We need a surveying quadcopter with a gimbal camera for small mapping firms. They photograph fields, quarries and building sites, and they want pictures with exact positions without putting out ground markers. One person drives to the site, sets the craft up, flies and packs up again. We expect to build about 50 a year. It's a premium tool, so reliability and picture quality come before price, but the numbers are small and I don't want money tied up in tooling.

The camera is given: a mirrorless body 108 mm wide and 75 mm high with a 35 mm lens, 500 g together, with the usual 1/4-20 tripod socket (ISO 1222). Some customers will fit a heavier lens, up to 0.7 kg in all. Allow 1.6 kg for gimbal and camera together. The camera must see anything from the horizon to straight down while the craft leans up to 25 degrees any way, and turn at least 140 degrees to each side. On the ground it has to stay 120 mm clear of the stubble, wherever it points. The positioning receiver needs two satellite antennas at least 250 mm apart, above the propellers, and it needs the exact moment of each exposure.

It should hover for 24 minutes with a fifth of the charge left, and have thrust of at least twice its weight for gusts. Take-off mass must stay under 11 kg. It travels in a case that is 600 x 460 mm inside and 620 mm high, and it must be made ready without tools. Pilots will break arms, so they need to be able to change one on site with hex keys and no soldering. Expect dust, dew and anything from -10 to 40 °C.

## Design

**What the brief asks in newtons and watts**

I plan on 9.1 kg at take-off, which is 89 N, or 22 N a rotor in hover. The worst load on an arm is a rotor at full thrust in cold, dense air, 106 N. A hard landing at 3 g puts 3 x 89 / 2 = 134 N on each side of the landing gear.

**Propellers large enough for 24 minutes**

Two six-cell packs of 11 Ah hold 2 x 22.2 x 11 = 488 Wh, of which 80% is 391 Wh. Hover may therefore take 391 / 0.4 = 977 W. With 26 inch propellers I estimate 900 W, which gives 26 minutes. Hover power rises as the diameter falls, so 22 inch propellers would take 900 x 26 / 22 = 1,064 W and give 22 minutes. That misses the target.

The packs are in series. In parallel, at 22.2 V, the 37 A that a motor draws at full throttle would become 74 A, too much for 60 A controllers and plugs.

Each propeller sits directly on a bought 120 rpm/V outrunner. Hover asks about 0.7 N m of its rated 1.5. Full throttle asks 2.9 N m, which is all of the motor's peak, so it is for short bursts only. Four rotors then lift 400 N. The autopilot holds the total current to 90 A, the rating of the battery plugs.

Each pack has a 200 A fuse between its cells and its sockets. A short drops the craft with or without one, but without one it can also set the packs on fire. A 90 A fuse could open in flight with no short at all, as four motors at full throttle ask 4 x 37 = 148 A until the autopilot cuts them back.

Motors stand 710 mm apart, which leaves 50 mm between propeller tips.

**Getting 784 mm of arms into a 460 mm case**

The motor pods span 784 mm, so the arms must fold. Folded back beside the hub, each arm would reach from its pin at y = -126 to -126 + 324 + 37 = 235 mm, and the two pairs together would take 470 mm. The landing gear, 528 mm wide, already takes the long side of the case, so that is too long, and the pods would have to pass each other. I fold the arms straight down instead, inside the landing gear. That takes height: with the arm axis 445 mm above the floor, a folded pod hangs 445 - 324 - 37 = 84 mm clear. The blades swing back along the arms.

**A fold that carries 34 N m and locks by hand**

Full thrust acts 324 mm from the fold pin, so the joint sees 106 x 0.324 = 34 N m. A second pin 20 mm behind the first would carry 1.7 kN and rattle in its clearance. I use a sleeve on an M30 x 1.5 thread that closes over a cone of 10 degrees a side on the moving knuckle. Five turns draw it back 7.5 mm, which frees the 6.5 mm of cone. Thrust presses the knuckle's tail on the root, at least 13 mm behind the pin: 34 / 0.013 = 2.6 kN, or 83 MPa of shear in the 6 mm pin, which is hollowed by its M4 threads there and bears over 100. An O-ring drags on the sleeve so that it doesn't work loose; if a vibration test shakes it free, it needs a catch.

The arm is a bought carbon tube, 25 x 20 mm. Where it leaves the knuckle, 276 mm from the rotor, it sees 106 x 276 x 12.5 / 11,300 = 32 MPa. It is bonded at both ends and backed by a cross pin and two bolts. Root and knuckle are turned and milled from 6061.

**A hub of two plates**

The arm roots are screwed between two 2 mm plates, 30 mm apart. An arm's moment becomes a push in one plate and a pull in the other: 106 x 0.397 / 0.032 = 1.3 kN. The plates are laser-cut 7075. Carbon laminate would be lighter, but the mass limit doesn't need it, and aluminium takes clinch nuts. Dowels place each root, with a hole for one and a slot for the other.

The canopy, wall and belly are printed in PA12 powder. At 50 a year, moulds for three shells up to 304 mm long would be just the tooling that the brief rules out.

**Packs behind, camera in front**

The gimbal is 156 mm high from its top plate to the camera's cradle. Hung under the battery cage, whose foot is 267 mm above the floor, it would leave 111 mm, too little even before it rolls. So it hangs under the nose, 125 mm ahead of the centre, with the packs 65 mm behind: 1.6 x 125 = 200 against 2.68 x 65 = 174 kg mm. The battery tray slides 6 mm each way for the final trim.

**Three axes that never line up**

The order is pan, roll, tilt. With roll innermost, a camera that looks straight down would have its roll axis in line with pan and lose one freedom, in the very pose used for mapping. Tilt runs from 30 degrees up to 120 down, because a 25 degree lean asks 25 up and 90 + 25 = 115 down. Roll has 40 degrees each way and pan 160. Pins in grooves stop each axis a few degrees beyond.

All three are direct-drive motors:
- **Tilt:** 0.07 N m rated holds 0.7 kg up to 0.07 / (0.7 x 9.81) = 10 mm off balance. The camera slides in a slot until it balances.
- **Roll:** 0.25 N m rated. A lens 0.2 kg heavier, 16 mm to the side of the axis, asks 0.03 N m.
- **Pan:** the same drive as roll, so housings, shafts and rotor hubs are made in pairs.

The roll drive carries the most bending. About 1.1 kg at 3 g, 85 mm from the middle of its bearings, gives 2.8 N m, or 310 N on each of two 6800 bearings 9 mm apart. Tilt has a bearing on each side of the camera. The second one floats on a wave washer, so that small errors of width don't load it.

**Legs and antennas**

One 16 x 13 mm carbon strut a side leans out 20 degrees. At the socket's mouth a hard landing gives 134 x 123 = 16,500 N mm, or 73 MPa. On the skids' ends, 134 x 195 = 26,100 N mm fore and aft brings this to about 130 MPa, which the tube's grade must be specified to bear. The skids stand on a 500 mm track. The antennas sit on masts that lean outward, 300 mm apart and with their undersides 547 mm above the floor, about 50 mm above the propeller grips.

**Leads through the joints**

The speed controllers sit in the pods, so only two power leads and one signal lead cross each fold. They pass under the pin, on the inside of the bend. The power leads end in connectors of opposite gender and can't be swapped.

The gimbal's loom runs through hollow shafts. Roll can twist it, but pan turns four times as far, so there the loom crosses by a slip ring. The camera's hot shoe gives the moment of exposure to an interface on the cradle, and the loom carries it on toward the receiver.

**Assembly and repair**

1. Fit hangers, wall, roots, power board and leg sockets to the lower plate.
2. Close the upper plate, and only then tighten the roots to both plates.
3. Add the sleeves, avionics and belly, then the arms, legs and masts.
4. Hang the gimbal under the nose, link by link, then fit tray, packs, canopy and propellers. The battery plugs go in last.

To change an arm, the pilot screws back the sleeve, opens the pod's cover, pulls the leads' plugs from the controller, takes out the fold pin and slides the arm off over its leads.

**Check against the brief**

- **Hover 24 minutes:** 26 by calculation at 9.1 kg, but only 24 at 9.6 kg, and less with cold packs; to be tested. If it falls short, the packs must grow, for which 11 - 9.6 = 1.4 kg is left.
- **Thrust twice the weight:** met by calculation, 400 / 89 = 4.5 times at peak and about 3 times within the 90 A limit.
- **Under 11 kg:** 9.1 kg planned, with the 1.6 kg payload, and perhaps 9.6 kg as built; to be weighed.
- **Camera up to 0.7 kg:** the motors hold it; balance with the heavy lens is to be tested; if the slot is too short, the cradle needs a counterweight. The 1.6 kg with gimbal is to be weighed.
- **View:** the travel is met, with 30 up, 120 down, 40 in roll and 160 in pan. A clear picture all round is missed: toward the sides and rear the skids, legs and battery cage stand in it, and at full lean toward a front propeller, that propeller crosses the horizon. No cheap change clears all of that, so release waits for the buyer's answer: is it enough to turn the nose toward the subject and lean less while the picture is taken?
- **120 mm above ground:** met with the 35 mm lens, with at least 150 mm when roll and tilt stand at their worst. A longer lens takes some of that, and must stay within 246 - 120 = 126 mm of where roll and tilt cross; when it looks aft and up, the battery cage limits it sooner.
- **Antennas:** met, 300 mm apart and above the propellers.
- **Exposure moment:** wired; its accuracy is to be tested.
- **Case:** met, 528 x 412 x 557 mm folded.
- **No tools to set up, hex keys to change an arm:** met.
- **Dust, dew, -10 to 40 °C:** to be tested. The motors are open and rely on varnished windings. The power board needs a coating against dew, which isn't in the model yet.
- **Cost:** not costed. No part needs a mould.

There are two weak spots. Both stay open. The arms' first resonance, estimated at 50 to 57 Hz, lies between the rotor's 38 Hz in hover and its blades' 76. A rotor reaches 50 Hz at (50 / 38)² = 1.7 times hover thrust, so gusts will cross it. Lifting it past full throttle, 78 Hz, would take about 2.4 times the stiffness and meet the blades' 76 in hover, so the arms need damping instead, to be sized on a built arm before release. And a quadcopter that loses a rotor will most likely come down. That can kill someone below, so it may fly only over ground that is clear of people. The manual must have the pilot keep them as far off to each side as the craft is high, and never less than 50 m. The autopilot must be set to hold the speed over ground to 10 m/s. A fall from 50 m takes √(2 x 50 / 9.81) = 3.2 s and carries the craft 32 m, which leaves 18 m for wind, drag and the second in which the pilot cuts the motors. Flight over people would take a parachute, which the masses above don't include. The buyer must say whether quarries and building sites can be cleared that far; if not, the parachute has to be added.

design.py (build123d, millimetres) builds the pieces and their assembly, and ends with product, the parts list, where each made piece names the folder of its shop programs. Its other words: bodies: what moves as one, the first standing still; joins: how the copies of a body hold; joints: a tree, each at 0 in the pose drawn; after: joints that move first; holds_by: the pair that keeps a setting, or hand, or load; stops: copies that meet at the end of a range; cables: drawn only; order: each copy with the way it comes from, and how far; show: about six seconds of the product at work; in_place: wound, tied or threaded where it sits; yearly: how many are made in a year; spec: the ratings, loads, sizes and flows of such a product; drives: what moves each axis; tools: tool points with their payload; balances: it walks, flies, swims or balances. Part 1 of 5:

FILE: design.py
"""Surveying quadcopter with folding arms, two RTK antennas and a three-axis camera gimbal. The nose points to -y."""
import functools
import math

from build123d import *


FOOT = (Align.CENTER, Align.CENTER, Align.MIN)
UP, DOWN, FORE, AFT, LEFT, RIGHT = (0, 0, 1), (0, 0, -1), (0, -1, 0), (0, 1, 0), (-1, 0, 0), (1, 0, 0)
PITCH = {2: 0.4, 2.5: 0.45, 3: 0.5, 4: 0.7}  # ISO 261 coarse
CLEAR = {2: 2.4, 2.5: 2.9, 3: 3.4, 4: 4.5}  # ISO 273 medium
SINK_D = 6.8  # countersink for ISO 10642 M3
INSERT_L, INSERT_HOLE = {3: 5, 4: 6}, {3: 4, 4: 5}  # heat-set inserts
LEAD_HOLE, BUSH_BORE, BUSH_L, LONG_BUSH_L = 6, 4, 7, 11  # a slit silicone bush lines each hole that a thin lead passes
PHASE_BUSH, IDLER_BUSH = (15, 4), (4.2, 12)  # bore and length of those in the pod's deck and the idler pin
LOOM_D, BRANCH_D, SPUR_D, LOOM_PLUG = 2.6, 2, 1.5, (4, 18)  # the gimbal's looms, and their in-line plugs, which pass every bore on the way
PIN_PRESS, PIN_SLIP = -0.02, 0.03  # what a reamed hole has over its pin
DOWEL = (3, 8)
SHEAR_HOLE = 3.1  # for an M3 screw that acts as a pin
HEAD_ROOM = 6.6  # counterbore for ISO 7380 M3
LEAD = 0.4  # lead-in chamfer of seats and journals
CORNER_R = {4: 2.2, 6: 3.2, 8: 4.2, 12: 6.5}  # inside corners, by the cutter that leaves them


def quad(x, y):
    return [(x, y), (-x, y), (-x, -y), (x, -y)]


def pair(x, y):
    return [(-x, y), (x, y)]


def ring(r, count, start=0):
    return [(r * math.cos(a), r * math.sin(a)) for a in (math.radians(start + 360 * k / count) for k in range(count))]


# ---- Layout
ARM_Z = 445
ROTOR_XY = 355
ROTOR_S = ROTOR_XY * math.sqrt(2)
ARM_ANGLES = {"front right": 225, "front left": 315, "rear left": 45, "rear right": 135}  # right and left as the aircraft flies
FOLD_S, FOLD_ANGLE = 178, 90
PAN_Y, GIMBAL_Z = -125, 246  # the pan axis, and the height at which roll and tilt cross
PAN_OFFSET = 30  # they cross so far ahead of the pan axis that the camera balances the roll drive

# ---- Hub: heights count from the arms' axis
HUB_X, HUB_SIDE_Y = 116, 58
NOSE_X, NOSE_CORNER_Y, NOSE_Y = 56, 140, 152
HUB_CORNER_R, SHELL = 8, 2
BELLY_KNEE, BELLY_Z, BELLY_INSET = -29, -44, 18
BELLY_RIM_H, BELLY_RIM_T = 1.5, 3  # the belly's slope ends in an upright rim, which meets the wall's foot squarely
WALL_FOOT = BELLY_KNEE + BELLY_RIM_H
CROWN_Z, CROWN_R = 57, 400
CROWN_X, CROWN_STEP_X, CROWN_STEP = 64, 69, 3.5
SHOULDER_MID, SHOULDER_EDGE = (95, 8.3), (120, 15.5)  # x, and the drop below the crown
# The canopy's skirt laps over the wall's rim, which carries a foam tape; depths count from the roof
SEAM_GAP, SKIRT_DEPTH, SKIRT_T, SKIRT_PLAY = 0.3, 6, 1.4, 0.4
RIM_T, LEDGE_DEPTH, TAPE_T, TAPE_GAP = 2.5, 9, 2, 1.4
RIM_INSET = SKIRT_T + SKIRT_PLAY
PORT_D, PORT_SEAT_D, PORT_SEAT_L = 36, 39, 4
PORT_FLARE = [(123, 28), (132, 23), (141, 21.5)]  # along the arm, and radius
PORT_SEAL_BORE, PORT_SEAL_T = 32, 3  # a foam ring in each port bears on the lock sleeve
CANOPY_SCREWS, CANOPY_SEAT, CANOPY_BOSS_H = quad(105, 50), 36, 9
SHELL_SCREWS = quad(104, 45) + quad(34, 126)
SHELL_HOLE = 3.8  # for the M3 screws through canopy and belly: over the hub's length two prints differ by up to 0.8
BOSS_D, LUG_H, SEAT_T = 10, 8, 3
PORT_MOUTH_R, LEG_NOTCH_X, LEG_NOTCH_H = 1.2, 85, 4.5
EYE_Z, EYE_D, EYE_SCREW_X, EYE_PAD_Y, EYE_FACE_Y = -13, 12, 14, -148, -151
EYE_PAD, SWITCH_PAD = (20, 11), 11  # half sizes
EYE_EAR_T = 5.5
FLANK_T, FLANK_Y, FLANK_TOP = 5, 45, 32  # the wall is thicker where it carries the masts
NOSE_SCREW_X, NOSE_SCREW_Z, NOSE_BOSS_Y = 47, -12, -146
SWITCH_Z, SWITCH_FACE_Y, SWITCH_D, SWITCH_PITCH, SWITCH_L = 4, 151, 12, 0.75, 23  # arming switch in the tail
PACK_WAY_X, PACK_WAY = 50, (14, 25, 4)  # an opening on each side of the belly passes an XT90 plug, and drains it
TIE_LUG, TIE_LUG_FOOT = (3, 14, 7), 1.5  # a cable tie holds the leads to a lug under it, and takes the pull off the solder pads
TIE, TIE_HEAD, PACK_LEAD_D = (1.2, 3.6), (4.6, 6.4, 6.2), 5.5
GIMBAL_LEAD, GIMBAL_LEAD_D = (22, -88), 10  # the gimbal's plug passes here
# The links' aerials are stuck inside the nylon belly, where they see the ground
LINK_AERIALS, LINK_AERIAL, LINK_AERIAL_ANGLE = quad(52, 88), (45, 10, 1), 54

PLATE_T, PLATE_GAP = 2, 30
LOWER_Z, UPPER_Z = -PLATE_GAP / 2 - PLATE_T, PLATE_GAP / 2
LOWER_CORNERS, UPPER_CORNERS, PLATE_CORNER_R = [(112, 56), (55, 133)], [(99, 72), (64, 120)], 5
# lightening; the notch is for the pilot's camera, and the battery leads pass at the sides
LOWER_WINDOWS = [((0, 0), 56, 64, 16), *[((0, y), 68, 28, 12) for y in (-85, 85)], ((0, -133), 42, 20, 4), *[(p, 16, 24, 6) for p in pair(52, 0)]]
UPPER_WINDOWS = [((0, 0), 24, 60, 8), ((0, -78), 64, 44, 10), *[(p, 22, 36, 8) for p in pair(27, 80)]]
FINGER_HOLE_S, FINGER_HOLE_D = 66, 30  # over each arm's plug
AERIAL_HOLES, AERIAL_HOLE_D = pair(80, 0), 16
SPACERS = quad(24, 108)
CLINCH_HOLE = 4.2  # for M3 clinch nuts

# ---- Power board and avionics
BOARD_T, BOARD_LIFT = 1.6, 6
STANDOFF_AF, STANDOFF_STUD, STANDOFF_RELIEF, STANDOFF_TAP = 5.5, 6, 0.75, 4.5
BOARD_CORNERS = [(60, 25), (25, 60)]
BOARD_SCREWS, BOARD_HOLE, WIRE_HOLE, PIN_HOLE = quad(52, 19), 3.2, 4.4, 2.7
BOARD_Z = -PLATE_GAP / 2 + BOARD_LIFT
BATTERY_PADS, THERMISTOR_X = quad(50, 7), 44
OUTLETS = [(-19, -51), (-1, -51), (16.5, -51)]  # 5 V twice; 12 V with the gimbal's supply
ARM_SOCKET_S, XT60_PINS, XT60_W, XT60_H, XT60_BODY, XT60_NOSE, XT60_PLUG = 50, 7.2, 15.5, 8.4, 7.7, 7.7, 18
AUTOPILOT, AUTOPILOT_CUBE, AUTOPILOT_PAD_T = (44, 94, 15), (38, 38, 17), 3
RTK, RTK_AT, RADIO, RADIO_AT, RECEIVER, RECEIVER_AT = (40, 50, 14), (-51, 0), (40, 60, 16), (51, 0), (24, 40, 10), (0, 84)
AVIONICS = {"RTK receiver": (RTK_AT, RTK), "Radio": (RADIO_AT, RADIO), "Control receiver": (RECEIVER_AT, RECEIVER)}
AVIONICS_INSET, AVIONICS_SEAT = 6, 4

# ---- Fold: x runs outward along the arm from the pin
PIN_D, PIN_L, PIN_TAP, PIN_FLAT_X = 6, 25, 7, -4.5  # one pin through both ears; a screw in each end keeps it in, and the leads pass under it
ROOT_BORE, ROOT_END, ROOT_TIP = 16, -90, 9.5
COLLAR_D, COLLAR_W, COLLAR_X, COLLAR_END, WAIST_D = 38, 8, (-86, -60), -54, 24
FLAT_END = COLLAR_END + 3
ROOT_SCREWS, ROOT_TAP = [(x, y) for x in COLLAR_X for y in (-8, 8)], 7
ROOT_DOWELS = [(x, 0) for x in COLLAR_X]  # they set the root between the plates, and back the grip of its screws
DOWEL_HOLE, DOWEL_SLOT = 3.1, 1  # each plate has a hole for the outer dowel and a slot for the inner one, with room for the errors of all three pieces
LAND_D, LAND_END = 30.9, -37.5
ORING_X, ORING_BORE, ORING_CORD, ORING_GROOVE_D, ORING_GROOVE_W = -39.5, 28.5, 1.5, 28.6, 2
LOCK_THREAD, LOCK_PITCH, THREAD_FROM, THREAD_TO, RELIEF_D = 30, 1.5, -34.5, -22.5, 27.8
FORK_D, SLOT_W, SLOT_END, SLOT_FLOOR, SLOT_OPEN, SLOT_R = 28, 16.1, -22, -9, -13, 3
TONGUE_W, TAIL_END, TAIL_CHAMFER = 16, -20, 2
HEEL_R, HEEL_END = 12.7, FORK_D / 2  # outboard of the root's floor the tongue is as deep as the fold allows
CHANNEL_W, CHANNEL_TOP, CHANNEL_END = 9, 1, 12
CONE_ANGLE, CONE_D, CONE_END = 10, 32, -13.5
CONE_SLOPE = math.tan(math.radians(CONE_ANGLE))
KNUCKLE_D, KNUCKLE_SHOULDER, KNUCKLE_BORE, KNUCKLE_BORE_FROM = 30, 12, 13, 6
TUBE_D, TUBE_BORE, TUBE_FROM, TUBE_GRIP = 25, 20, 20, 28
TUBE_SEAT_D, TUBE_MOUTH_D = TUBE_D + 0.1, TUBE_D + 1.2
CROSS_PIN, CROSS_PIN_X = (4, KNUCKLE_D), TUBE_FROM + 14  # it holds the tube if the bond fails
CROSS_PIN_HOLE = 4.05  # the pin is set in with the same epoxy
SLEEVE_D, SLEEVE_L, SLEEVE_BORE, SLEEVE_TURNS = 34, 31, 31, 5  # tight, its skirt reaches 5 past the O-ring
SLEEVE_X = CONE_END - SLEEVE_L
SLEEVE_THREAD = (LAND_END - SLEEVE_X + SLEEVE_TURNS * LOCK_PITCH, 23.5)
SLEEVE_KNURL = (15, 27)

# ---- Pod: x runs outward from the motor's axis
POD_D, POD_TOP, POD_FOOT, POD_WALL, POD_DECK = 74, 9, -12, 2, 3.5
CUFF_D, CUFF_END, CUFF_RING_W, TUBE_END, NECK_END = 30, -89, 6, -54, -42
CUFF_BOLTS, CUFF_BOLT_Z = (-78, -66), 5
CUFF_SEAM_X, CUFF_SEAM_Z, CUFF_SEAM, CUFF_SEAM_R = (-72, -50), -2, (1.5, 0.8), 10  # along each side: its width and depth, and the radius of its run-outs
POD_EDGE, TUBE_GAP = 1, 0.5  # the mount slides on the tube until the bonding jig stops it
POD_PASSAGE_D, POD_PASSAGE_END = 19, -44
TUBE_L = round(ROTOR_S + TUBE_END - FOLD_S - TUBE_FROM) - TUBE_GAP
MOTOR_SCREWS = ring(15, 4, 45)  # the motor's four M4 on a 30 circle
POD_VENTS, POD_VENT_D, POD_SHAFT_HOLE = ring(24, 4), 13, 12
PHASE_HOLE = 17  # the motor's plug passes the second vent
COVER_SCREWS, COVER_TAP, COVER_BOSS_D, COVER_T, COVER_D = ring(32, 3), 7, 8, 2, 72
COVER_VENTS, COVER_VENT = [(6, y) for y in (-26, -20, 20, 26)], (22, 3)  # cooling air comes in here
LIGHT_X, LIGHT_D, LIGHT_H, LIGHT_FLANGE, LIGHT_FLANGE_T, LIGHT_ROOM = -40, 18, 12, 21, 1.5, 23
LIGHT_BOARD_D, LIGHT_BOARD_T, LIGHT_CAVITY = 15, 1, 13
ESC, ESC_X, ESC_SCREWS = (44, 30, 11), 3, [(3, -10), (3, 10)]
# Plus ends in a shrouded socket and minus in a pin, so that they can't be swapped; both pass the fold
BULLET_PIN, BULLET_SLEEVE, BULLET_SHROUD, BULLET_Y, BULLET_Z = (4, 8), (5.5, 10), (6, 14), 4.5, 7
# MT60, keyed by a flat corner: the circle of its poles, the wall round them and the flat; the lengths of socket, nose and plug
PHASE_POLES, PHASE_WALL, PHASE_KEY, PHASE_LENGTHS = ring(2.7, 3, -90), 4.2, 1.2, (6, 7, 12)
PHASE_AT = (-4, -23, -0.7)  # where they mate, beside the controller
MOTOR_D, MOTOR_H, MOTOR_SEAT_D, MOTOR_SEAT_H, MOTOR_VENTS = 74, 28, 34, 30, 12
MOTOR_STATOR_D, MOTOR_STACK, MOTOR_SLOTS, MOTOR_POLES, MOTOR_BASE_D, MOTOR_BASE_T = 66, (9, 19), 24, 28, 62, 5
MOTOR_TUBE_D, MOTOR_SHAFT_D, MOTOR_PILOT_D, MOTOR_BEARING_Z = 22, 8, 6, (1, 18)
PROP_D, PROP_PITCH, PROP_HUB_D, PROP_ANGLES = 660, 216, 29, (90, 87, 90, 87)
PROP_SCREWS = ring(11.5, 4, 45)  # four M3 on a 23 circle
PROP_PLATE_T, PROP_PLATE_R, PROP_PLATE_END, PROP_PLATE_END_R = 3, 17, 24, 9
BLADE_PIN_D, BLADE_PIN_HEAD, BLADE_WASHER = 6, (8, 1), (14, 6.2, 0.5)  # each blade swings on a pin between two nylon washers
# Two disc springs under each blade press with 120 N, and with 40 to 150 N if root and washers are 0.3 out
BLADE_ROOT_T, BLADE_SPRING, BLADE_SPRING_FREE, BLADE_SPRING_H = 5, (12.5, 6.2, 0.35), 0.8, 0.6
PROP_HUB_T = BLADE_ROOT_T + 2 * BLADE_WASHER[2] + 2 * BLADE_SPRING_H
BLADE_FOLD = 88  # back along the arm, for transport
BLADE_SWING = 180 - math.degrees(math.asin((PROP_HUB_D / 2 + PROP_PLATE_END_R) / PROP_PLATE_END))  # until its shank meets the hub
# radius, chord, thickness, lead of the chord's middle
BLADE = [(36, 17, 4.6, 0), (60, 24, 4.8, -2), (95, 36, 4, -4), (140, 50, 3.2, -6), (185, 50, 2.6, -5),
         (230, 46, 2.1, -4), (280, 37, 1.7, -4), (315, 25, 1.3, -5), (PROP_D / 2, 10, 1, -8)]
BLADE_CAMBER, BLADE_FULL_R, BLADE_BLEND = 0.04, 140, 60  # a part of the chord; the true pitch begins at this radius; the shank blends in over this length
AEROFOIL = [[(0.5, 0), (0.42, 0.32), (0.15, 0.5), (-0.2, 0.38), (-0.45, 0.13), (-0.5, 0)],  # upper and lower side, in parts of the chord and the thickness
            [(-0.5, 0), (-0.45, -0.11), (-0.2, -0.3), (0.15, -0.45), (0.42, -0.3), (0.5, 0)]]

# ---- Landing gear
SKID_X, SKID_L, SKID_D, SKID_BORE = 250, 396, 16, 14
PAD_D, PAD_L, PAD_END = 28, 22, 206
SKID_Z = PAD_D / 2
LEG_ANGLE, STRUT_D, STRUT_BORE = 20, 16, 13
LEG_L = (ARM_Z + LOWER_Z - SKID_Z) / math.cos(math.radians(LEG_ANGLE))
LEG_X = SKID_X - LEG_L * math.sin(math.radians(LEG_ANGLE))
SOCKET_W, SOCKET_BODY, SOCKET_L, SOCKET_NOSE_D, STRUT_TOP = 21, 62, 82, 20, 14
SOCKET_BORE, SOCKET_MOUTH_D = STRUT_D + 0.05, STRUT_D + 1.2
SOCKET_FLANGE, SOCKET_FLANGE_W, SOCKET_FLANGE_T = (-17, 12), 37, 8
# Through the leg block: the inner pair also holds the upper plate, and the outer pair keeps the leg on while that is off
SOCKET_SCREWS = [(x, y) for x in (-11, 6) for y in (-14, 14)]
BLOCK_X, BLOCK_CHANNEL_W, BLOCK_FLOOR = (SOCKET_FLANGE[0], 10.5), 18, 7  # it hands a landing's moment to both plates
LUG_X, LUG_Z, PINCH_X, PINCH_Z, SOCKET_SLIT, SOCKET_SLIT_X = 16.5, (-24, -44), 12.3, (-29, -39), 1.2, 5
PINCH_SEAT_D, PINCH_GRIP = 7, 20
TEE_D, TEE_L, TEE_H, STRUT_FOOT, TEE_BOLT_Z, TEE_GRIP = 22, 60, 36, 10, 26, 25
STRUT_L = LEG_L - STRUT_TOP - STRUT_FOOT
SKID_RING_D, SKID_RING_W = 24, 10

# ---- Antennas
MAST_X, MAST_Z, MAST_ANGLE, MAST_D, MAST_BORE, MAST_L = 125, 13, 16, 8, 6, 86
MAST_FOOT_W, MAST_FOOT_R, MAST_FOOT_NOSE, MAST_SCREW_Z = 20, 12, 18, 7
MAST_FOOT_SCREWS, MAST_FOOT_TAP = quad(7, 8), 6  # y and z
MAST_SOCKET_D = MAST_D + 0.1
MAST_LEAD_Z, MAST_WELL, MAST_WELL_L = -4.5, (5, 11, CORNER_R[4]), 12  # the leads' plugs turn in a well under the mast's end
MAST_BUSH_T, MAST_BUSH_L = 0.5, 5  # a silicone sleeve lines its mouth
COMPASS, COMPASS_Y, COMPASS_PLAY = (10, 10, 2), 5.5, 0.3  # under each antenna, far from the flight current
ANTENNA_X, ANTENNA_Z, ANTENNA_D, ANTENNA_H = 150, 102, 57, 10
SEAT_RINGS = [(-22, 5.8), (-12, 6.8), (-6, 10), (-3.2, 17), (-1.2, 24), (0, 24)]  # z and radius

# ---- Battery cage
HANGERS = pair(92, -30) + pair(92, 64)
HANGER_W, HANGER_T, HANGER_WEB, HANGER_TAP = 16, 10, 2, 11.5
HANGER_FOOT_W, HANGER_FOOT_H, HANGER_FOOT_Z, HANGER_BOLT_Z = 18, 20, 267, 272
HANGER_L, HANGER_ENDS = ARM_Z + LOWER_Z - HANGER_FOOT_Z, (12, 18)  # it stays solid round its threads
TRAY_T, TRAY_R, TRAY_TOP, TRAY_FLANGE = 1.5, 1.5, 282, 15
TRAY_X = HANGERS[1][0] - HANGER_FOOT_W / 2
TRAY_Y, TRAY_HORN_X, TRAY_SLOT, TRAY_CORNER_R = (-44, 142), 78, 12, 5
TRAY_FRONT, LIP_X, LIP_H = -15, 72, 8  # the packs lie between two lips
LIP_PAD_T = 5  # foam on each lip is squeezed to 3.5, and takes packs of 147 to 152
TRAY_BEND = TRAY_T + TRAY_R
TRAY_WINDOWS = [(p, 50, 24, 6) for y in (9, 66, 121) for p in pair(38, y)]
TRAY_BAY = ((0, TRAY_FRONT + TRAY_BEND - 30), 2 * TRAY_HORN_X, 60, 3)  # the gimbal swings through here
PACK, PACK_Y, PACK_GAP, GRIP_T = (80, 150, 55), 65, 2, 1
PACK_Z = TRAY_TOP + GRIP_T
STRAP_Y, STRAP_W, STRAP_T = (34, 100), 20, 1.2
STRAP_NOTCH_X, STRAP_NOTCH_Z, STRAP_NOTCH_W = 76, -5, STRAP_W + 3
XT90, XT90_NOSE, XT90_X, XT90_Y = (19, 21, 10), 9, 59, 3
PACK_X = (PACK[0] + PACK_GAP) / 2
SENSE_PLUG, SENSE_DEPTH, SENSE_Y = (7.3, 5.7, 7.8), 5, 18  # JST XH, two ways, for the pack's thermistor

# ---- Gimbal mount: z counts from its underside, y from the pan axis
MOUNT_Z, MOUNT_T, MOUNT_W, MOUNT_Y, MOUNT_HOLE = 345, 4, 77, (-47, 55), 61
MOUNT_BAR, MOUNT_BAR_Y = (56, 23, 9), 57.5
MOUNT_BOLTS = pair(14, 63)
MOUNT_EYE_D, MOUNT_EYE_T = 11, 5
# foot, head and section of the struts on the right
MOUNT_STRUTS = [((35.5, -38, 2), (43, -25, 88), (5.6, 7)), ((35, 47, 2), (39.7, -30, 55), (5.2, 8)),
                ((33.5, 51, 2), (24, 51, 49), (6, 6)), ((5, 51, 2), (24, 51, 49), (7, 5.6))]
DAMPERS, DAMPER_D, DAMPER_H, DAMPER_TAP = quad(24, 33), 14, 16, 4.5
DAMPED_Z = MOUNT_Z + MOUNT_T + DAMPER_H
DAMPED_X, DAMPED_Y, DAMPED_SLOT, LID_T = 30, (-44, 39), (30, 6), 3
CONTROLLER, CONTROLLER_Y, CONTROLLER_SCREW_X = (28, 14, 10), -37, 9
CONTROLLER_TOWER, CONTROLLER_SOCKETS = (16, 5), ((-4.5, 4.5), (2.5, 8))  # its sockets look aft over the plate: x and width

# ---- Pan and roll drive: z counts from the output face
DRIVE_L, DRIVE_D, DRIVE_NECK_D, DRIVE_NECK, DRIVE_FLOOR = 40.5, 54, 31, (5.5, 18), 20
DRIVE_LOBES, LOBE_R, LOBE_H = ring(28.5, 4, 45), 3, 6
BEARING_6800 = (10, 12.9, 19, 5)  # bore, inner ring, outside, width
BEARING_688 = (8, 10.6, 16, 5)
# Each bearing is pressed by one ring only: seats M7 and journals k5, or else a slip fit
SEAT_FIT, JOURNAL_FIT, RING_SLIP = -0.01, 0.005, 0.02
DRIVE_BEARING_Z, DRIVE_RIB_D = (5.5, 14.5), 16.5
FLANGE_D, FLANGE_T, FLANGE_SCREWS, PILOT_D, PILOT_L, SHAFT_BORE, SHAFT_SHOULDER_D = 30, 5, ring(10, 4), 12, 2, 5.5, 12.4
# outside, stack, air gap diameter, rotor bore, end winding, rotor overhang, slots, poles
TORQUE_MOTOR = (50, 8, 35, 26, 4, 2, 18, 20)
STACK_Z, HUB_TOP = 25, 30.5
# A nut clamps the hub and both inner rings; their spacer is matched to the pair's end play, and shorter by the preload
NUT_THREAD, NUT_PITCH, NUT_AF, NUT_T, NUT_Z, NUT_THREAD_FROM, PRELOAD = 10, 0.75, 12, 2, 28, 26.8, 0.01
KEY, KEY_Z, KEY_SEAT, KEY_WAY = (6, 2, 2), 23, 1.2, 1  # DIN 6885 A, and its depths in shaft and hub
# Pins run in a groove of each housing, so that no hand can twist the leads off or swing the camera against a link
STOP_PIN, STOP_R, STOP_ANGLE, STOP_GROOVE = (2.5, 6), 12.4, 45, (3, 3)
STOP_SEAT, STOP_VENT = 3.4, 1.5  # in a shaft's flange each is pressed down to the floor of a vented hole
PAN_STOP, ROLL_STOP, TILT_STOPS = 165, 42, (-33, 123)
STOP_PINS = [ring(STOP_R, 1, angle)[0] for angle in (STOP_ANGLE, PAN_STOP - ROLL_STOP, ROLL_STOP - PAN_STOP)]  # pan has the first, roll the other two
MAGNET = (12, 8, 3)
SERVO_BOARD_D, SERVO_BOARD_T, SERVO_BOARD_LIFT, SERVO_SCREWS = 32, 1.2, 3.8, pair(9.5, 0)  # the phase leads lie in a loop round it
PHASE_SOCKET_Y, SERVO_BOARD_BORE, SERVO_SOCKETS = 15, 6, pair(9.5, -9)  # the loom passes the board's middle, and a spur feeds one of its sockets
# The loom crosses the pan axis by a slip ring, whose stem a silicone sleeve couples to the shaft
SLIP_RING, SLIP_RING_Z, SLIP_COLLAR, SLIP_DRUM, SLIP_STEM, SLIP_SLEEVE_L = (8.5, 16), 37.5, (11, 1), (5, 14), (3.5, 8), 4
PAN_FACE_Z = DAMPED_Z - DRIVE_L

# ---- Gimbal links: from the crossing of the roll and tilt axes
BAR_Y, BAR_T, BAR_H, BAR_X, BAR_KNEES, BAR_DROP = 65, 8, 28, (-81, 89), (-60, -34), 10  # it drops to the tilt housing
BAR_CHANNEL, BAR_CHANNEL_W, BAR_WEB = (-68, 78), 22, 3.5
END_SCREWS, END_DOWELS, END_DOWEL_DEPTH, END_DOWEL_OUT = (-5, 5), (-10.5, 10.5), 6, 3  # from the middle of each end of the bar
ROLL_FACE_Y = BAR_Y + BAR_T
PAN_ARM_W, PAN_ARM_T, PAN_ARM_TOP, PAN_ARM_SCREW_Z = 12, 8, 69, 19
PAN_ARM_Y = ROLL_FACE_Y + DRIVE_L + LID_T
PAN_ARM_NOSE, PAN_ARM_NOSE_T, PAN_ARM_FOOT, PAN_ARM_KNEE_R = 15, 4, -25, 14
PAN_ARM_OUTER_KNEES, PAN_ARM_INNER_KNEES = (PAN_OFFSET + 52, 37), (PAN_OFFSET + 50, 32)  # y of the upper, z of the lower
PAN_HUB_H, PAN_HUB_FOOT_D, PAN_HUB_PILOT, PAN_HUB_WINDOW = PAN_FACE_Z - GIMBAL_Z - PAN_ARM_TOP, 26, 8, 55
ARM_PLUG_Y, BAR_PLUG_X = PAN_OFFSET + 34, 16  # where the in-line plugs begin
TILT_X, TILT_L, TILT_H, TILT_COVER_T = -56, 25, 31, 1.5
TILT_MOTOR = (27, 8, 16, 7, 2.2, 0, 12, 14)  # the largest that the housing takes
TILT_BEARING_Z, TILT_STACK_Z, TILT_RIB_D, TILT_RECESS_D = 3, 11.5, 14, 22.5
TILT_FLANGE_D, TILT_FLANGE_T, TILT_PILOT_D, TILT_SCREWS = 21, 3.5, 6, ring(7.3, 3, 90)
TILT_MAGNET, TILT_MAGNET_GAP = (5, 2), 1  # a solid disc, as the angle sensor lies on the axis
TILT_POCKET_D, TILT_POCKET_DEPTH, TILT_POCKET_LEAD = TILT_MAGNET[0] + 0.05, 1.5, 0.2  # the disc is bonded into the shaft's end
TILT_SENSOR_DROP, TILT_GROOVE_DEPTH = 1.7, 4.5  # the sensor's face lies so far under the cover
TILT_ROOM, TILT_ROOM_WALL = (18, BAR_Y - 9), 2.5
TILT_COVER_SCREWS, TILT_COVER_TAP = [(x, y) for x in (-12.2, 12.2) for y in (-12.2, 14.6)], 5.5
TILT_END_Z, TILT_LEAD_Z = 19, 8
IDLER_X, IDLER_T, IDLER_R, IDLER_TAP, IDLER_SLOT_Y, IDLER_SLOT = 82, 7, 11, 7, 36, (32, 10)
IDLER_HEAD_D, IDLER_HEAD_T, IDLER_SEAT_D, IDLER_BORE, IDLER_SCREWS = 22, 3.5, 10, 5, ring(8, 3, 90)
WAVE_WASHER, WAVE_HEIGHT = (15.6, 12.8, 0.2), 0.9  # the idler's outer ring floats on it, and it preloads both tilt bearings
CRADLE_X, CRADLE_Y, CRADLE_Z, CRADLE_T, CRADLE_R, CRADLE_CORNER_R = (-55, 81), (-21, 24), (-34, 32), 3, 3, 6
CRADLE_MID = sum(CRADLE_Y) / 2
CRADLE_WINDOWS = [((-24, CRADLE_MID), 36, 29, 5), ((46, CRADLE_MID), 22, 29, 5)]
CRADLE_TAIL_W, CRADLE_TAIL_END = 32, 34
EAR_SKIM, EAR_SKIM_Z = 0.5, -14  # after bending, the seats of the tilt shaft and the idler pin are milled parallel
TRIPOD_D, TRIPOD_SLOT, TRIPOD_SCREW_L = 6.35, (3, 22), 9  # 1/4-20 UNC to ISO 1222; a heavy lens is balanced toward the slot's aft end
CAMERA_X, CAMERA_Y, CAMERA_PAD_T = 16, 9, 1  # the lens's axis, and the body's middle as balanced
CAMERA_BODY, CAMERA_SIDES, LENS_Z, LENS_D, LENS_MOUNT_D, LENS_L = (34, 57), (-67, 41), 32, 56, 62, 33
FINDER_H, SHOE, SHOE_Y = 18, (18, 20, 1.5), 3
CAMERA_PORTS, PORT_PLUG = {"USB": (38, (8.3, 2.5, 6.5)), "HDMI": (32, (5.8, 2.3, 5.5))}, (16, 5, 6)  # height and nose of each
STRAP_EYE, TETHER_AT, TETHER_HOLE = (-14, 51), (-15, 25), 3  # y and z, on the camera and in the cradle's ear
INTERFACE, INTERFACE_AT, INTERFACE_SCREWS, INTERFACE_TAP = (16, 32, 18), (6, 20), [(0, -9), (0, 9)], 6.5
BAYONET_D = 44
IMU, IMU_X = (14, 18, 3), 67


# ---- Features that many pieces share; they cut or add to the part that is being built
def hole(at, along, d, depth):
    with Locations(Plane(at, z_dir=along)):
        Cylinder(d / 2, depth, align=FOOT, mode=Mode.SUBTRACT)


def stud(at, along, d, length):
    with Locations(Plane(at, z_dir=along)):
        Cylinder(d / 2, length, align=FOOT)


def drilled(at, along, d, depth):
    """A blind hole that ends in the drill's point."""
    hole(at, along, d, depth)
    with Locations(Plane(at, z_dir=along).offset(depth)):
        Cone(d / 2, 0, 0.3 * d, align=FOOT, mode=Mode.SUBTRACT)


def tapped(at, along, d, depth):
    """A blind thread, with the tap drill's run-on under it."""
    hole(at, along, d, depth)
    hole(at, along, d - PITCH[d], depth + 3 * PITCH[d])


def lead_in(at, along, rim_d):
    with Locations(Plane(at, z_dir=along)):
        Cone(rim_d / 2, rim_d / 2 - 1, 1, align=FOOT, mode=Mode.SUBTRACT)


def sunk(at, along, depth):
    """A hole for a countersunk M3 screw."""
    hole(at, along, CLEAR[3], depth)
    with Locations(Plane(at, z_dir=along)):
        Cone(SINK_D / 2, CLEAR[3] / 2, (SINK_D - CLEAR[3]) / 2, align=FOOT, mode=Mode.SUBTRACT)


def round_holes(points, d, mode=Mode.SUBTRACT):
    with Locations(*points):
        Circle(d / 2, mode=mode)


def windows(openings, mode=Mode.SUBTRACT):
    """Rounded openings, each as (place, width, height, corner radius)."""
    for place, w, h, r in openings:
        with Locations(place):
            RectangleRounded(w, h, r, mode=mode)


def spin(outline, axis=Axis.Z, mode=Mode.ADD):
    """Revolves an outline of (radius, place along the axis)."""
    with BuildSketch(Plane.XZ) as section:
        with BuildLine():
            Polyline(*[p if axis == Axis.Z else p[::-1] for p in outline], close=True)
        make_face()
    revolve(section.sketch, axis, mode=mode)


def span(x, y, z, mode=Mode.ADD):
    """A block between two values on each axis."""
    with Locations((min(x), min(y), min(z))):
        Box(abs(x[1] - x[0]), abs(y[1] - y[0]), abs(z[1] - z[0]), align=Align.MIN, mode=mode)


def outline(points):
    with BuildLine() as line:
        Polyline(*points, close=True)
    make_face(line.edges())


def near(shapes, *points):
    return [shapes.sort_by_distance(p)[0] for p in points]


def on_arms(points, s=0):
    """Plan places of points that are given along and across each arm."""
    return [tuple(Vector(s + x, y).rotate(Axis.Z, a))[:2] for a in ARM_ANGLES.values() for x, y in points]


def both_sides(points):
    """Plan places of points that are given for the right side, and turned half round for the left."""
    return points + [(-x, -y) for x, y in points]


def octagon(side, end):
    half = [(side[0], -side[1]), side, end, (-end[0], end[1])]
    return both_sides(half)


# ---- Hub shell
@functools.cache
def hub_plan(inset):
    with BuildSketch() as plan:
        with BuildLine():
            for s in (1, -1):
                Polyline((s * NOSE_X, -NOSE_CORNER_Y), (s * HUB_X, -HUB_SIDE_Y), (s * HUB_X, HUB_SIDE_Y), (s * NOSE_X, NOSE_CORNER_Y))
                ThreePointArc((-NOSE_X, s * NOSE_CORNER_Y), (0, s * NOSE_Y), (NOSE_X, s * NOSE_CORNER_Y))
        make_face()
        if inset:
            offset(amount=-inset, kind=Kind.INTERSECTION)
        fillet(plan.vertices(), max(HUB_CORNER_R - inset, 4))
    return plan.sketch


@functools.cache
def roof(depth):
    """All that lies under the canopy's outer face, lowered by depth: a raised middle band and two falling shoulders."""
    r, step_in = CROWN_R - depth, depth * 0.3
    with BuildPart() as dome:
        with BuildSketch(Plane.XZ.shift_origin((0, 0, CROWN_Z - CROWN_R))):
            with BuildLine():
                for s in (1, -1):
                    step = (s * (CROWN_STEP_X - step_in), r - CROWN_STEP)
                    Polyline((0, r), (s * (CROWN_X - step_in), r), step)
                    ThreePointArc(step, (s * SHOULDER_MID[0], r - SHOULDER_MID[1]), (s * SHOULDER_EDGE[0], r - SHOULDER_EDGE[1]))
                    Polyline((s * SHOULDER_EDGE[0], r - SHOULDER_EDGE[1]), (s * SHOULDER_EDGE[0], 0), (0, 0))
            make_face()
        revolve(axis=Axis((0, 0, CROWN_Z - CROWN_R), RIGHT))
    return dome.part.rotate(Axis((0, 0, CROWN_Z - CROWN_R), RIGHT), 180)


def make_canopy():
    with BuildPart() as room:
        extrude(hub_plan(SKIRT_T), CROWN_Z + 1)
        add(roof(SHELL), mode=Mode.INTERSECT)
    with BuildPart() as canopy:
        extrude(hub_plan(0), CROWN_Z + 1)
        add(roof(0), mode=Mode.INTERSECT)
        add(roof(SKIRT_DEPTH), mode=Mode.SUBTRACT)
        add(room.part, mode=Mode.SUBTRACT)
        for x, y in CANOPY_SCREWS:
            stud((x, y, CANOPY_SEAT), UP, BOSS_D, CANOPY_BOSS_H)
            hole((x, y, CANOPY_SEAT), UP, SHELL_HOLE, CANOPY_BOSS_H)
            hole((x, y, CANOPY_SEAT + SEAT_T), UP, HEAD_ROOM, CANOPY_BOSS_H)
    return canopy.part


def make_canopy_seal():
    """Foam tape as it lies on the rim, before the canopy squeezes it."""
    with BuildPart() as seal:
        extrude(hub_plan(RIM_INSET), CROWN_Z + 1)
        extrude(hub_plan(RIM_INSET + RIM_T), CROWN_Z + 1, mode=Mode.SUBTRACT)
        add(roof(SHELL + TAPE_GAP - TAPE_T), mode=Mode.INTERSECT)
        add(roof(SHELL + TAPE_GAP), mode=Mode.SUBTRACT)
    return seal.part


def make_port_seal():
    return make_ring(PORT_SEAT_D, PORT_SEAL_BORE, PORT_SEAL_T)


def make_hub_wall():
    plate_top = LOWER_Z + PLATE_T
    with BuildPart() as flare:
        with BuildSketch(Plane.XZ):
            with BuildLine():
                ThreePointArc(*PORT_FLARE)
                Polyline(PORT_FLARE[2], (PORT_FLARE[2][0], 0), (PORT_FLARE[0][0], 0), PORT_FLARE[0])
            make_face()
        revolve(axis=Axis.X)
        fillet(flare.edges().filter_by(GeomType.CIRCLE).sort_by(Axis.X)[-1], PORT_MOUTH_R)
    with BuildPart() as room:
        extrude(Pos(0, 0, BELLY_KNEE) * hub_plan(SHELL), CROWN_Z - BELLY_KNEE)
        add(roof(LEDGE_DEPTH), mode=Mode.INTERSECT)
        extrude(hub_plan(RIM_INSET + RIM_T), CROWN_Z)
        # lugs that reach in from the wall
        for (x, y), z in [(p, CANOPY_SEAT - LUG_H) for p in CANOPY_SCREWS] + [(p, plate_top) for p in SHELL_SCREWS]:
            sx, sy = math.copysign(BOSS_D / 2, x), math.copysign(BOSS_D / 2, y)
            far = (math.copysign(HUB_X, x), y + sy) if abs(x) > NOSE_X else (x + sx, math.copysign(NOSE_Y, y))
            span((x - sx, far[0]), (y - sy, far[1]), (z, z + LUG_H), Mode.SUBTRACT)
        for s in (1, -1):
            span((s * (HUB_X - FLANK_T), s * HUB_X), (-FLANK_Y, FLANK_Y), (plate_top, FLANK_TOP), Mode.SUBTRACT)
        span((-EYE_PAD[0], EYE_PAD[0]), (-NOSE_Y, EYE_PAD_Y), (EYE_Z - EYE_PAD[1], EYE_Z + EYE_PAD[1]), Mode.SUBTRACT)
        span((-SWITCH_PAD, SWITCH_PAD), (SWITCH_FACE_Y - SHELL, NOSE_Y), (SWITCH_Z - SWITCH_PAD, SWITCH_Z + SWITCH_PAD), Mode.SUBTRACT)
    with BuildPart() as wall:
        extrude(Pos(0, 0, WALL_FOOT) * hub_plan(0), CROWN_Z - WALL_FOOT)
        add(roof(SKIRT_DEPTH + SEAM_GAP), mode=Mode.INTERSECT)
        extrude(hub_plan(RIM_INSET), CROWN_Z)
        add(roof(SHELL + TAPE_GAP), mode=Mode.INTERSECT)
        with PolarLocations(0, 4, 45):
            add(flare.part)
        add(room.part, mode=Mode.SUBTRACT)
        for way in ring(1, 4, 45):
            hole(Vector(way) * (PORT_FLARE[0][0] - 1), Vector(way), PORT_D, PORT_D)
            hole(Vector(way) * PORT_FLARE[2][0], -Vector(way), PORT_SEAT_D, PORT_SEAT_L)
        for x, y in CANOPY_SCREWS:
            hole((x, y, CANOPY_SEAT), DOWN, INSERT_HOLE[3], LUG_H)
        for x, y in SHELL_SCREWS:
            hole((x, y, plate_top), UP, INSERT_HOLE[3], LUG_H)
        for s in (1, -1):
            stud((s * NOSE_SCREW_X, NOSE_BOSS_Y, NOSE_SCREW_Z), AFT, BOSS_D, 10)
            hole((s * NOSE_SCREW_X, NOSE_BOSS_Y, NOSE_SCREW_Z), AFT, INSERT_HOLE[4], INSERT_L[4] + 2.5)
            hole((s * EYE_SCREW_X, -NOSE_Y, EYE_Z), AFT, CLEAR[2.5], 5)
            hole((s * EYE_SCREW_X, EYE_FACE_Y, EYE_Z), FORE, 5.6, 3)
            span((s * (HUB_X - 3), s * (HUB_X + 1)), (-SOCKET_W / 2 - 1, SOCKET_W / 2 + 1), (WALL_FOOT, WALL_FOOT + LEG_NOTCH_H), Mode.SUBTRACT)
            with BuildSketch(Plane.YZ.offset(s * HUB_X)):
                windows([((0, MAST_Z + MAST_LEAD_Z), *MAST_WELL)], Mode.ADD)
            extrude(amount=-s * FLANK_T, mode=Mode.SUBTRACT)
            for y, z in MAST_FOOT_SCREWS:
                hole((s * HUB_X, y, MAST_Z + z), (-s, 0, 0), CLEAR[3], FLANK_T)
                hole((s * (HUB_X - SEAT_T), y, MAST_Z + z), (-s, 0, 0), HEAD_ROOM, FLANK_T - SEAT_T)
        hole((0, -NOSE_Y - 1, EYE_Z), AFT, EYE_D + 0.6, 6)
        hole((0, SWITCH_FACE_Y, SWITCH_Z), AFT, SWITCH_D + 3, 3)
        hole((0, SWITCH_FACE_Y, SWITCH_Z), FORE, SWITCH_D + 0.3, 3)
    return wall.part


def make_belly_pan():
    with BuildPart() as room:
        loft([Pos(0, 0, BELLY_Z + SHELL) * hub_plan(BELLY_INSET + 0.6), Pos(0, 0, BELLY_KNEE) * hub_plan(BELLY_RIM_T)], ruled=True)
        extrude(Pos(0, 0, BELLY_KNEE) * hub_plan(BELLY_RIM_T), BELLY_RIM_H)
        for x, y in SHELL_SCREWS + MOUNT_NUTS:
            hole((x, y, BELLY_Z), UP, BOSS_D, LOWER_Z - BELLY_Z)
    with BuildPart() as pan:
        loft([Pos(0, 0, BELLY_Z) * hub_plan(BELLY_INSET), Pos(0, 0, BELLY_KNEE) * hub_plan(0)], ruled=True)
        extrude(Pos(0, 0, BELLY_KNEE) * hub_plan(0), BELLY_RIM_H)
        add(room.part, mode=Mode.SUBTRACT)
        for x, y in SHELL_SCREWS + MOUNT_NUTS:
            stud((x, y, WALL_FOOT), UP, BOSS_D, LOWER_Z - WALL_FOOT)
            hole((x, y, BELLY_Z), UP, SHELL_HOLE, LOWER_Z - BELLY_Z)
        for x, y in SHELL_SCREWS:
            hole((x, y, LOWER_Z - SEAT_T), DOWN, HEAD_ROOM, LOWER_Z - BELLY_Z)
        for x, y in HANGERS:
            with Locations((x, y, BELLY_Z)):
                Box(HANGER_FOOT_W + 1, HANGER_T + 1, WALL_FOOT - BELLY_Z, align=FOOT, mode=Mode.SUBTRACT)
        for s in (1, -1):
            span((s * LEG_NOTCH_X, s * (HUB_X + 1)), (-SOCKET_W / 2 - 1, SOCKET_W / 2 + 1), (BELLY_Z, WALL_FOOT), Mode.SUBTRACT)
        with BuildSketch(Plane.XY.offset(BELLY_Z)):
            windows([(p, *PACK_WAY) for p in pair(PACK_WAY_X + PACK_WAY[0] / 2, 0)], Mode.ADD)
        extrude(amount=SHELL, mode=Mode.SUBTRACT)
        for top, height, reach in ((BELLY_Z, TIE_LUG[2], TIE_LUG[0]), (BELLY_Z - TIE_LUG[2], TIE_LUG_FOOT, TIE_LUG[0] + TIE_LUG_FOOT)):
            with BuildSketch(Plane.XY.offset(top)):
                windows([(p, reach, TIE_LUG[1], TIE[0]) for p in pair(PACK_WAY_X - reach / 2, 0)], Mode.ADD)
            extrude(amount=-height)
        hole((*GIMBAL_LEAD, BELLY_Z), UP, GIMBAL_LEAD_D, SHELL)
    return pan.part


# ---- Centre plates
def leg_bolts(screws):
    return both_sides([(LEG_X + x, y) for x, y in screws])


def avionics_screws(size):
    return [(0, s * (size[1] / 2 - AVIONICS_INSET)) for s in (-1, 1)]


MOUNT_NUTS = [(x, PAN_Y + y) for x, y in MOUNT_BOLTS]
DOWEL_SLOTS, DOWEL_HOLES = (on_arms([place], FOLD_S) for place in ROOT_DOWELS)
AVIONICS_NUTS = [(place[0] + x, place[1] + y) for place, size in AVIONICS.values() for x, y in avionics_screws(size)]


def dowel_seats():
    round_holes(DOWEL_HOLES, DOWEL_HOLE)
    for place, angle in zip(DOWEL_SLOTS, ARM_ANGLES.values()):
        with Locations(place):
            SlotCenterToCenter(DOWEL_SLOT, DOWEL_HOLE, rotation=angle, mode=Mode.SUBTRACT)


def make_lower_plate():
    with BuildPart() as plate:
        with BuildSketch() as flat:
            outline(octagon(*LOWER_CORNERS))
            fillet(flat.vertices(), PLATE_CORNER_R)
            windows(LOWER_WINDOWS)
            round_holes(on_arms(ROOT_SCREWS, FOLD_S) + SPACERS, CLEAR[3])
            round_holes(SHELL_SCREWS, SHELL_HOLE)
            round_holes(HANGERS + leg_bolts(SOCKET_SCREWS), CLEAR[4])
            round_holes(MOUNT_NUTS + BOARD_SCREWS, CLINCH_HOLE)
            dowel_seats()
        extrude(amount=PLATE_T)
    return plate.part


def make_upper_plate():
    with BuildPart() as plate:
        with BuildSketch() as flat:
            outline(octagon(*UPPER_CORNERS))
            fillet(flat.vertices(), PLATE_CORNER_R)
            windows(UPPER_WINDOWS)
            round_holes(on_arms([(FINGER_HOLE_S, 0)]), FINGER_HOLE_D)
            round_holes(AERIAL_HOLES, AERIAL_HOLE_D)
            round_holes(leg_bolts(SOCKET_SCREWS[:2]), CLEAR[4])
            round_holes(on_arms(ROOT_SCREWS, FOLD_S) + SPACERS, CLEAR[3])
            round_holes(AVIONICS_NUTS, CLINCH_HOLE)
            dowel_seats()
        extrude(amount=PLATE_T)
    return plate.part


def make_power_board():
    with BuildPart() as board:
        with BuildSketch():
            outline(octagon(*BOARD_CORNERS))
            round_holes(BOARD_SCREWS, BOARD_HOLE)
            round_holes(BATTERY_PADS, WIRE_HOLE)
            round_holes(on_arms([(ARM_SOCKET_S, s * XT60_PINS / 2) for s in (1, -1)]), PIN_HOLE)
        extrude(amount=BOARD_T)
    return board.part


def make_autopilot_pad():
    with BuildPart() as pad:
        with BuildSketch():
            RectangleRounded(*AUTOPILOT[:2], 4)
        extrude(amount=AUTOPILOT_PAD_T)
    return pad.part


# ---- Folding arm
ROOT_OUTSIDE = [
    (COLLAR_D / 2, ROOT_END), (COLLAR_D / 2, COLLAR_END), (LAND_D / 2, COLLAR_END),
    (LAND_D / 2, LAND_END - LEAD), (LOCK_THREAD / 2, LAND_END), (LOCK_THREAD / 2, THREAD_TO - 1), (FORK_D / 2, THREAD_TO), (FORK_D / 2, 0)]
ROOT_TIP_R = math.sqrt((FORK_D / 2) ** 2 - ROOT_TIP**2)
ROOT_GROOVES = [(WAIST_D, COLLAR_X[0] + COLLAR_W / 2, COLLAR_X[1] - COLLAR_W / 2),
                (ORING_GROOVE_D, ORING_X - ORING_GROOVE_W / 2, ORING_X + ORING_GROOVE_W / 2), (RELIEF_D, LAND_END, THREAD_FROM)]

def make_arm_root():
    with BuildPart() as root:
        with BuildSketch(Plane.XZ):
            with BuildLine():
                Polyline((ROOT_TIP, ROOT_TIP_R), (ROOT_TIP, ROOT_BORE / 2), (ROOT_END, ROOT_BORE / 2), *[p[::-1] for p in ROOT_OUTSIDE])
                RadiusArc((0, FORK_D / 2), (ROOT_TIP, ROOT_TIP_R), FORK_D / 2)
            make_face()
        revolve(axis=Axis.X)
        for d, start, end in ROOT_GROOVES:
            spin([(d / 2, start), (COLLAR_D, start), (COLLAR_D, end), (d / 2, end)], Axis.X, Mode.SUBTRACT)
        for s in (1, -1):  # the flats between the centre plates
            span((ROOT_END, FLAT_END), (-COLLAR_D, COLLAR_D), (s * PLATE_GAP / 2, s * COLLAR_D), Mode.SUBTRACT)
            for x, y in ROOT_SCREWS:
                tapped((x, y, s * PLATE_GAP / 2), (0, 0, -s), 3, ROOT_TAP)
            for x, y in ROOT_DOWELS:
                hole((x, y, 0), (0, 0, s), DOWEL[0] + PIN_PRESS, PLATE_GAP)
            span((PIN_FLAT_X, FORK_D), (s * PIN_L / 2, s * FORK_D), (-FORK_D, FORK_D), Mode.SUBTRACT)  # for the head of the pin's screw
        with BuildSketch(Plane.XY.offset(SLOT_FLOOR)):  # the knuckle's tail bears on its floor
            windows([((SLOT_END + FORK_D, 0), 2 * FORK_D, SLOT_W, SLOT_R)], Mode.ADD)
        extrude(amount=FORK_D, mode=Mode.SUBTRACT)
        span((SLOT_OPEN, FORK_D), (-SLOT_W / 2, SLOT_W / 2), (-FORK_D, 0), Mode.SUBTRACT)
        hole((0, -FORK_D, 0), AFT, PIN_D, 2 * FORK_D)
    return root.part


PIN_R = (PIN_D - PIN_SLIP) / 2
PIN_OUTSIDE = [(PIN_R - 0.3, PIN_L), (PIN_R, PIN_L - 0.3), (PIN_R, 0.3), (PIN_R - 0.3, 0)]


def make_fold_pin():
    with BuildPart() as pin:
        spin([(0, PIN_L), *PIN_OUTSIDE, (0, 0)])
        tapped((0, 0, 0), UP, 4, PIN_TAP)
        tapped((0, 0, PIN_L), DOWN, 4, PIN_TAP)
    return pin.part


KNUCKLE_END = TUBE_FROM + TUBE_GRIP
KNUCKLE_CONE = [(CONE_D / 2 - (CONE_END - TAIL_END) * CONE_SLOPE, TAIL_END), (CONE_D / 2, CONE_END)]
KNUCKLE_OUTSIDE = [(CONE_D / 2, CONE_END + 3), (KNUCKLE_D / 2, CONE_END + 9), (KNUCKLE_D / 2, KNUCKLE_END - 1), (KNUCKLE_D / 2 - 1, KNUCKLE_END)]
KNUCKLE_SOCKET = [(TUBE_SEAT_D / 2 + LEAD, KNUCKLE_END), (TUBE_SEAT_D / 2, KNUCKLE_END - LEAD), (TUBE_SEAT_D / 2, TUBE_FROM)]


def make_knuckle():
    with BuildPart() as knuckle:
        spin([(0, TAIL_END), *KNUCKLE_CONE, *KNUCKLE_OUTSIDE, *KNUCKLE_SOCKET, (0, TUBE_FROM)], Axis.X)
        hole((KNUCKLE_BORE_FROM, 0, 0), RIGHT, KNUCKLE_BORE, KNUCKLE_END)
        with BuildSketch(Plane.XZ) as under:  # what is cut from under the tail and the heel
            outline([(TAIL_END - 1, SLOT_FLOOR), (0, SLOT_FLOOR), (0, -HEEL_R), (HEEL_END, -HEEL_R), (HEEL_END, -CONE_D), (TAIL_END - 1, -CONE_D)])
            Circle(HEEL_R, mode=Mode.SUBTRACT)
            fillet(near(under.vertices(), (-HEEL_R, SLOT_FLOOR)), CORNER_R[6])
        extrude(amount=CONE_D, both=True, mode=Mode.SUBTRACT)
        for s in (1, -1):
            with BuildSketch():
                outline([(KNUCKLE_SHOULDER, s * TONGUE_W / 2), (TAIL_END + TAIL_CHAMFER, s * TONGUE_W / 2),
                         (TAIL_END, s * (TONGUE_W / 2 - TAIL_CHAMFER)), (TAIL_END, s * CONE_D), (KNUCKLE_SHOULDER, s * CONE_D)])
            extrude(amount=CONE_D, both=True, mode=Mode.SUBTRACT)
        with BuildSketch(Plane.XY.offset(CHANNEL_TOP)):  # the leads pass between the cheeks
            windows([((CHANNEL_END - CONE_D, 0), 2 * CONE_D, CHANNEL_W, CORNER_R[8])], Mode.ADD)
        extrude(amount=-CONE_D, mode=Mode.SUBTRACT)
        hole((0, -FORK_D, 0), AFT, PIN_D, 2 * FORK_D)
        hole((CROSS_PIN_X, -FORK_D, 0), AFT, CROSS_PIN_HOLE, 2 * FORK_D)
    return knuckle.part


SLEEVE_THROAT = LOCK_THREAD / 2 + 0.1
SLEEVE_OUTSIDE = [(SLEEVE_D / 2 - LEAD, 0), (SLEEVE_D / 2, LEAD), (SLEEVE_D / 2, SLEEVE_L - LEAD), (SLEEVE_D / 2 - LEAD, SLEEVE_L)]
SLEEVE_MOUTH = [(CONE_D / 2, SLEEVE_L), (SLEEVE_THROAT, SLEEVE_L - (CONE_D / 2 - SLEEVE_THROAT) / CONE_SLOPE), (SLEEVE_THROAT, SLEEVE_THREAD[1])]
SLEEVE_SKIRT = [(SLEEVE_BORE / 2, SLEEVE_THREAD[0]), (SLEEVE_BORE / 2, 1.2), (SLEEVE_BORE / 2 + LEAD, 0)]


def make_lock_sleeve():
    with BuildPart() as sleeve:
        spin([*SLEEVE_OUTSIDE, *SLEEVE_MOUTH, (LOCK_THREAD / 2, SLEEVE_THREAD[1]), (LOCK_THREAD / 2, SLEEVE_THREAD[0]), *SLEEVE_SKIRT])
    return sleeve.part


def make_tube(d, bore, length, holes=()):
    """Roll-wrapped carbon tube; holes: x, z and diameter, along y. An arm's tube comes plain, and is drilled through its knuckle and mount after bonding."""
    with BuildPart() as tube:
        Cylinder(d / 2, length, align=FOOT)
        Cylinder(bore / 2, length, align=FOOT, mode=Mode.SUBTRACT)
        for x, z, across in holes:
            hole((x, -d, z), AFT, across, 2 * d)
    return tube.part


# ---- Motor pod
CUFF_SEAM_Y = CUFF_D / 2 - CUFF_SEAM[1] + CUFF_SEAM_R


def make_motor_mount():
    deck, r = POD_TOP - POD_DECK, CUFF_D / 2
    ridge = ring(r, 1, 2 * math.degrees(math.atan(POD_TOP / r)))[0]
    with BuildPart() as mount:
        with BuildSketch(Plane.XY.offset(POD_FOOT)) as plan:
            Circle(POD_D / 2)
            with Locations((TUBE_END / 2, 0)):
                Rectangle(-TUBE_END, CUFF_D)
            fillet(near(plan.vertices(), *[(-POD_D / 2 + 3, s * CUFF_D / 2, 0) for s in (1, -1)]), CORNER_R[12])
        extrude(amount=POD_TOP - POD_FOOT)
        chamfer(mount.edges().group_by(Axis.Z)[0].sort_by(Axis.X)[1:], POD_EDGE)
        stud((CUFF_END, 0, 0), RIGHT, CUFF_D, CUFF_RING_W)
        with BuildSketch(Plane.YZ.offset(CUFF_END + CUFF_RING_W)) as cuff:  # round, with flat seats for the cross bolts under a ridged top
            Circle(r)
            outline([(r, 0), (r, POD_TOP), ridge, (-ridge[0], ridge[1]), (-r, POD_TOP), (-r, 0)])
        extrude(amount=TUBE_END - CUFF_END - CUFF_RING_W)
        with BuildSketch(Plane.YZ.offset(TUBE_END)):
            add(cuff.sketch_local)
            with Locations((0, POD_TOP + r)):
                Rectangle(CUFF_D, CUFF_D, mode=Mode.INTERSECT)
        extrude(amount=NECK_END - TUBE_END)
        with BuildSketch(Plane.XY.offset(POD_FOOT)) as room:  # for the speed controller and the light
            Circle(POD_D / 2 - POD_WALL)
            with Locations((LIGHT_X / 2, 0)):
                SlotCenterToCenter(-LIGHT_X, LIGHT_ROOM)
            round_holes(COVER_SCREWS, COVER_BOSS_D)
            fillet(room.vertices().filter_by(lambda v: abs(Vector(v.X, v.Y).length - POD_D / 2 + POD_WALL) < 0.01), CORNER_R[8])
        extrude(amount=deck - POD_FOOT, mode=Mode.SUBTRACT)
        hole((CUFF_END, 0, 0), RIGHT, TUBE_SEAT_D, TUBE_END - CUFF_END)
        hole((TUBE_END, 0, 0), RIGHT, POD_PASSAGE_D, POD_PASSAGE_END - TUBE_END)
        lead_in((CUFF_END, 0, 0), RIGHT, TUBE_MOUTH_D)
        with BuildSketch(Plane.XY.offset(deck)):
            Circle(POD_SHAFT_HOLE / 2)
            round_holes(POD_VENTS[1:2], PHASE_HOLE, Mode.ADD)
            round_holes(POD_VENTS[2:], POD_VENT_D, Mode.ADD)
            round_holes(MOTOR_SCREWS, CLEAR[4], Mode.ADD)
        extrude(amount=POD_DECK, mode=Mode.SUBTRACT)
        for x, y in COVER_SCREWS:
            tapped((x, y, POD_FOOT), UP, 3, COVER_TAP)
        for x in CUFF_BOLTS:
            hole((x, -CUFF_D, CUFF_BOLT_Z), AFT, SHEAR_HOLE, 2 * CUFF_D)
        with BuildSketch(Plane.XY.offset(CUFF_SEAM_Z)):
            with Locations(*[(sum(CUFF_SEAM_X) / 2, s * CUFF_SEAM_Y) for s in (1, -1)]):
                SlotCenterToCenter(CUFF_SEAM_X[1] - CUFF_SEAM_X[0], 2 * CUFF_SEAM_R)
        extrude(amount=CUFF_SEAM[0], mode=Mode.SUBTRACT)
    return mount.part


def make_pod_cover():
    with BuildPart() as cover:
        with BuildSketch():
            Circle(COVER_D / 2)
            with Locations((LIGHT_X / 2, 0)):
                SlotCenterToCenter(-LIGHT_X, LIGHT_ROOM + 4)
            round_holes([(LIGHT_X, 0)], LIGHT_D + 0.4)
            round_holes(COVER_SCREWS + ESC_SCREWS, CLEAR[3])
            with Locations(*COVER_VENTS):
                SlotOverall(*COVER_VENT, mode=Mode.SUBTRACT)
        extrude(amount=COVER_T)
    return cover.part


LENS_DOME_R = 12
LENS_OUTSIDE = [(LIGHT_D / 2, LENS_DOME_R - math.sqrt(LENS_DOME_R**2 - LIGHT_D**2 / 4) - LIGHT_H),
                (LIGHT_D / 2, 0), (LIGHT_FLANGE / 2, 0), (LIGHT_FLANGE / 2, LIGHT_FLANGE_T)]
LIGHT_SEAT_Z = -1
LENS_INSIDE = [(LIGHT_BOARD_D / 2 + 0.15, LIGHT_FLANGE_T), (LIGHT_BOARD_D / 2 + 0.15, LIGHT_SEAT_Z),
               (LIGHT_CAVITY / 2, LIGHT_SEAT_Z), (LIGHT_CAVITY / 2, 4.5 - LIGHT_H)]


def make_light_lens():
    with BuildPart() as lens:
        with BuildSketch(Plane.XZ):
            with BuildLine():
                Polyline(*LENS_OUTSIDE, *LENS_INSIDE, (0, LENS_INSIDE[-1][1]), (0, -LIGHT_H))
                TangentArc((0, -LIGHT_H), LENS_OUTSIDE[0], tangent=(1, 0))
            make_face()
        revolve(axis=Axis.Z)
    return lens.part


def make_light_board():
    with BuildPart() as board:
        Cylinder(LIGHT_BOARD_D / 2, LIGHT_BOARD_T, align=FOOT)
    return board.part
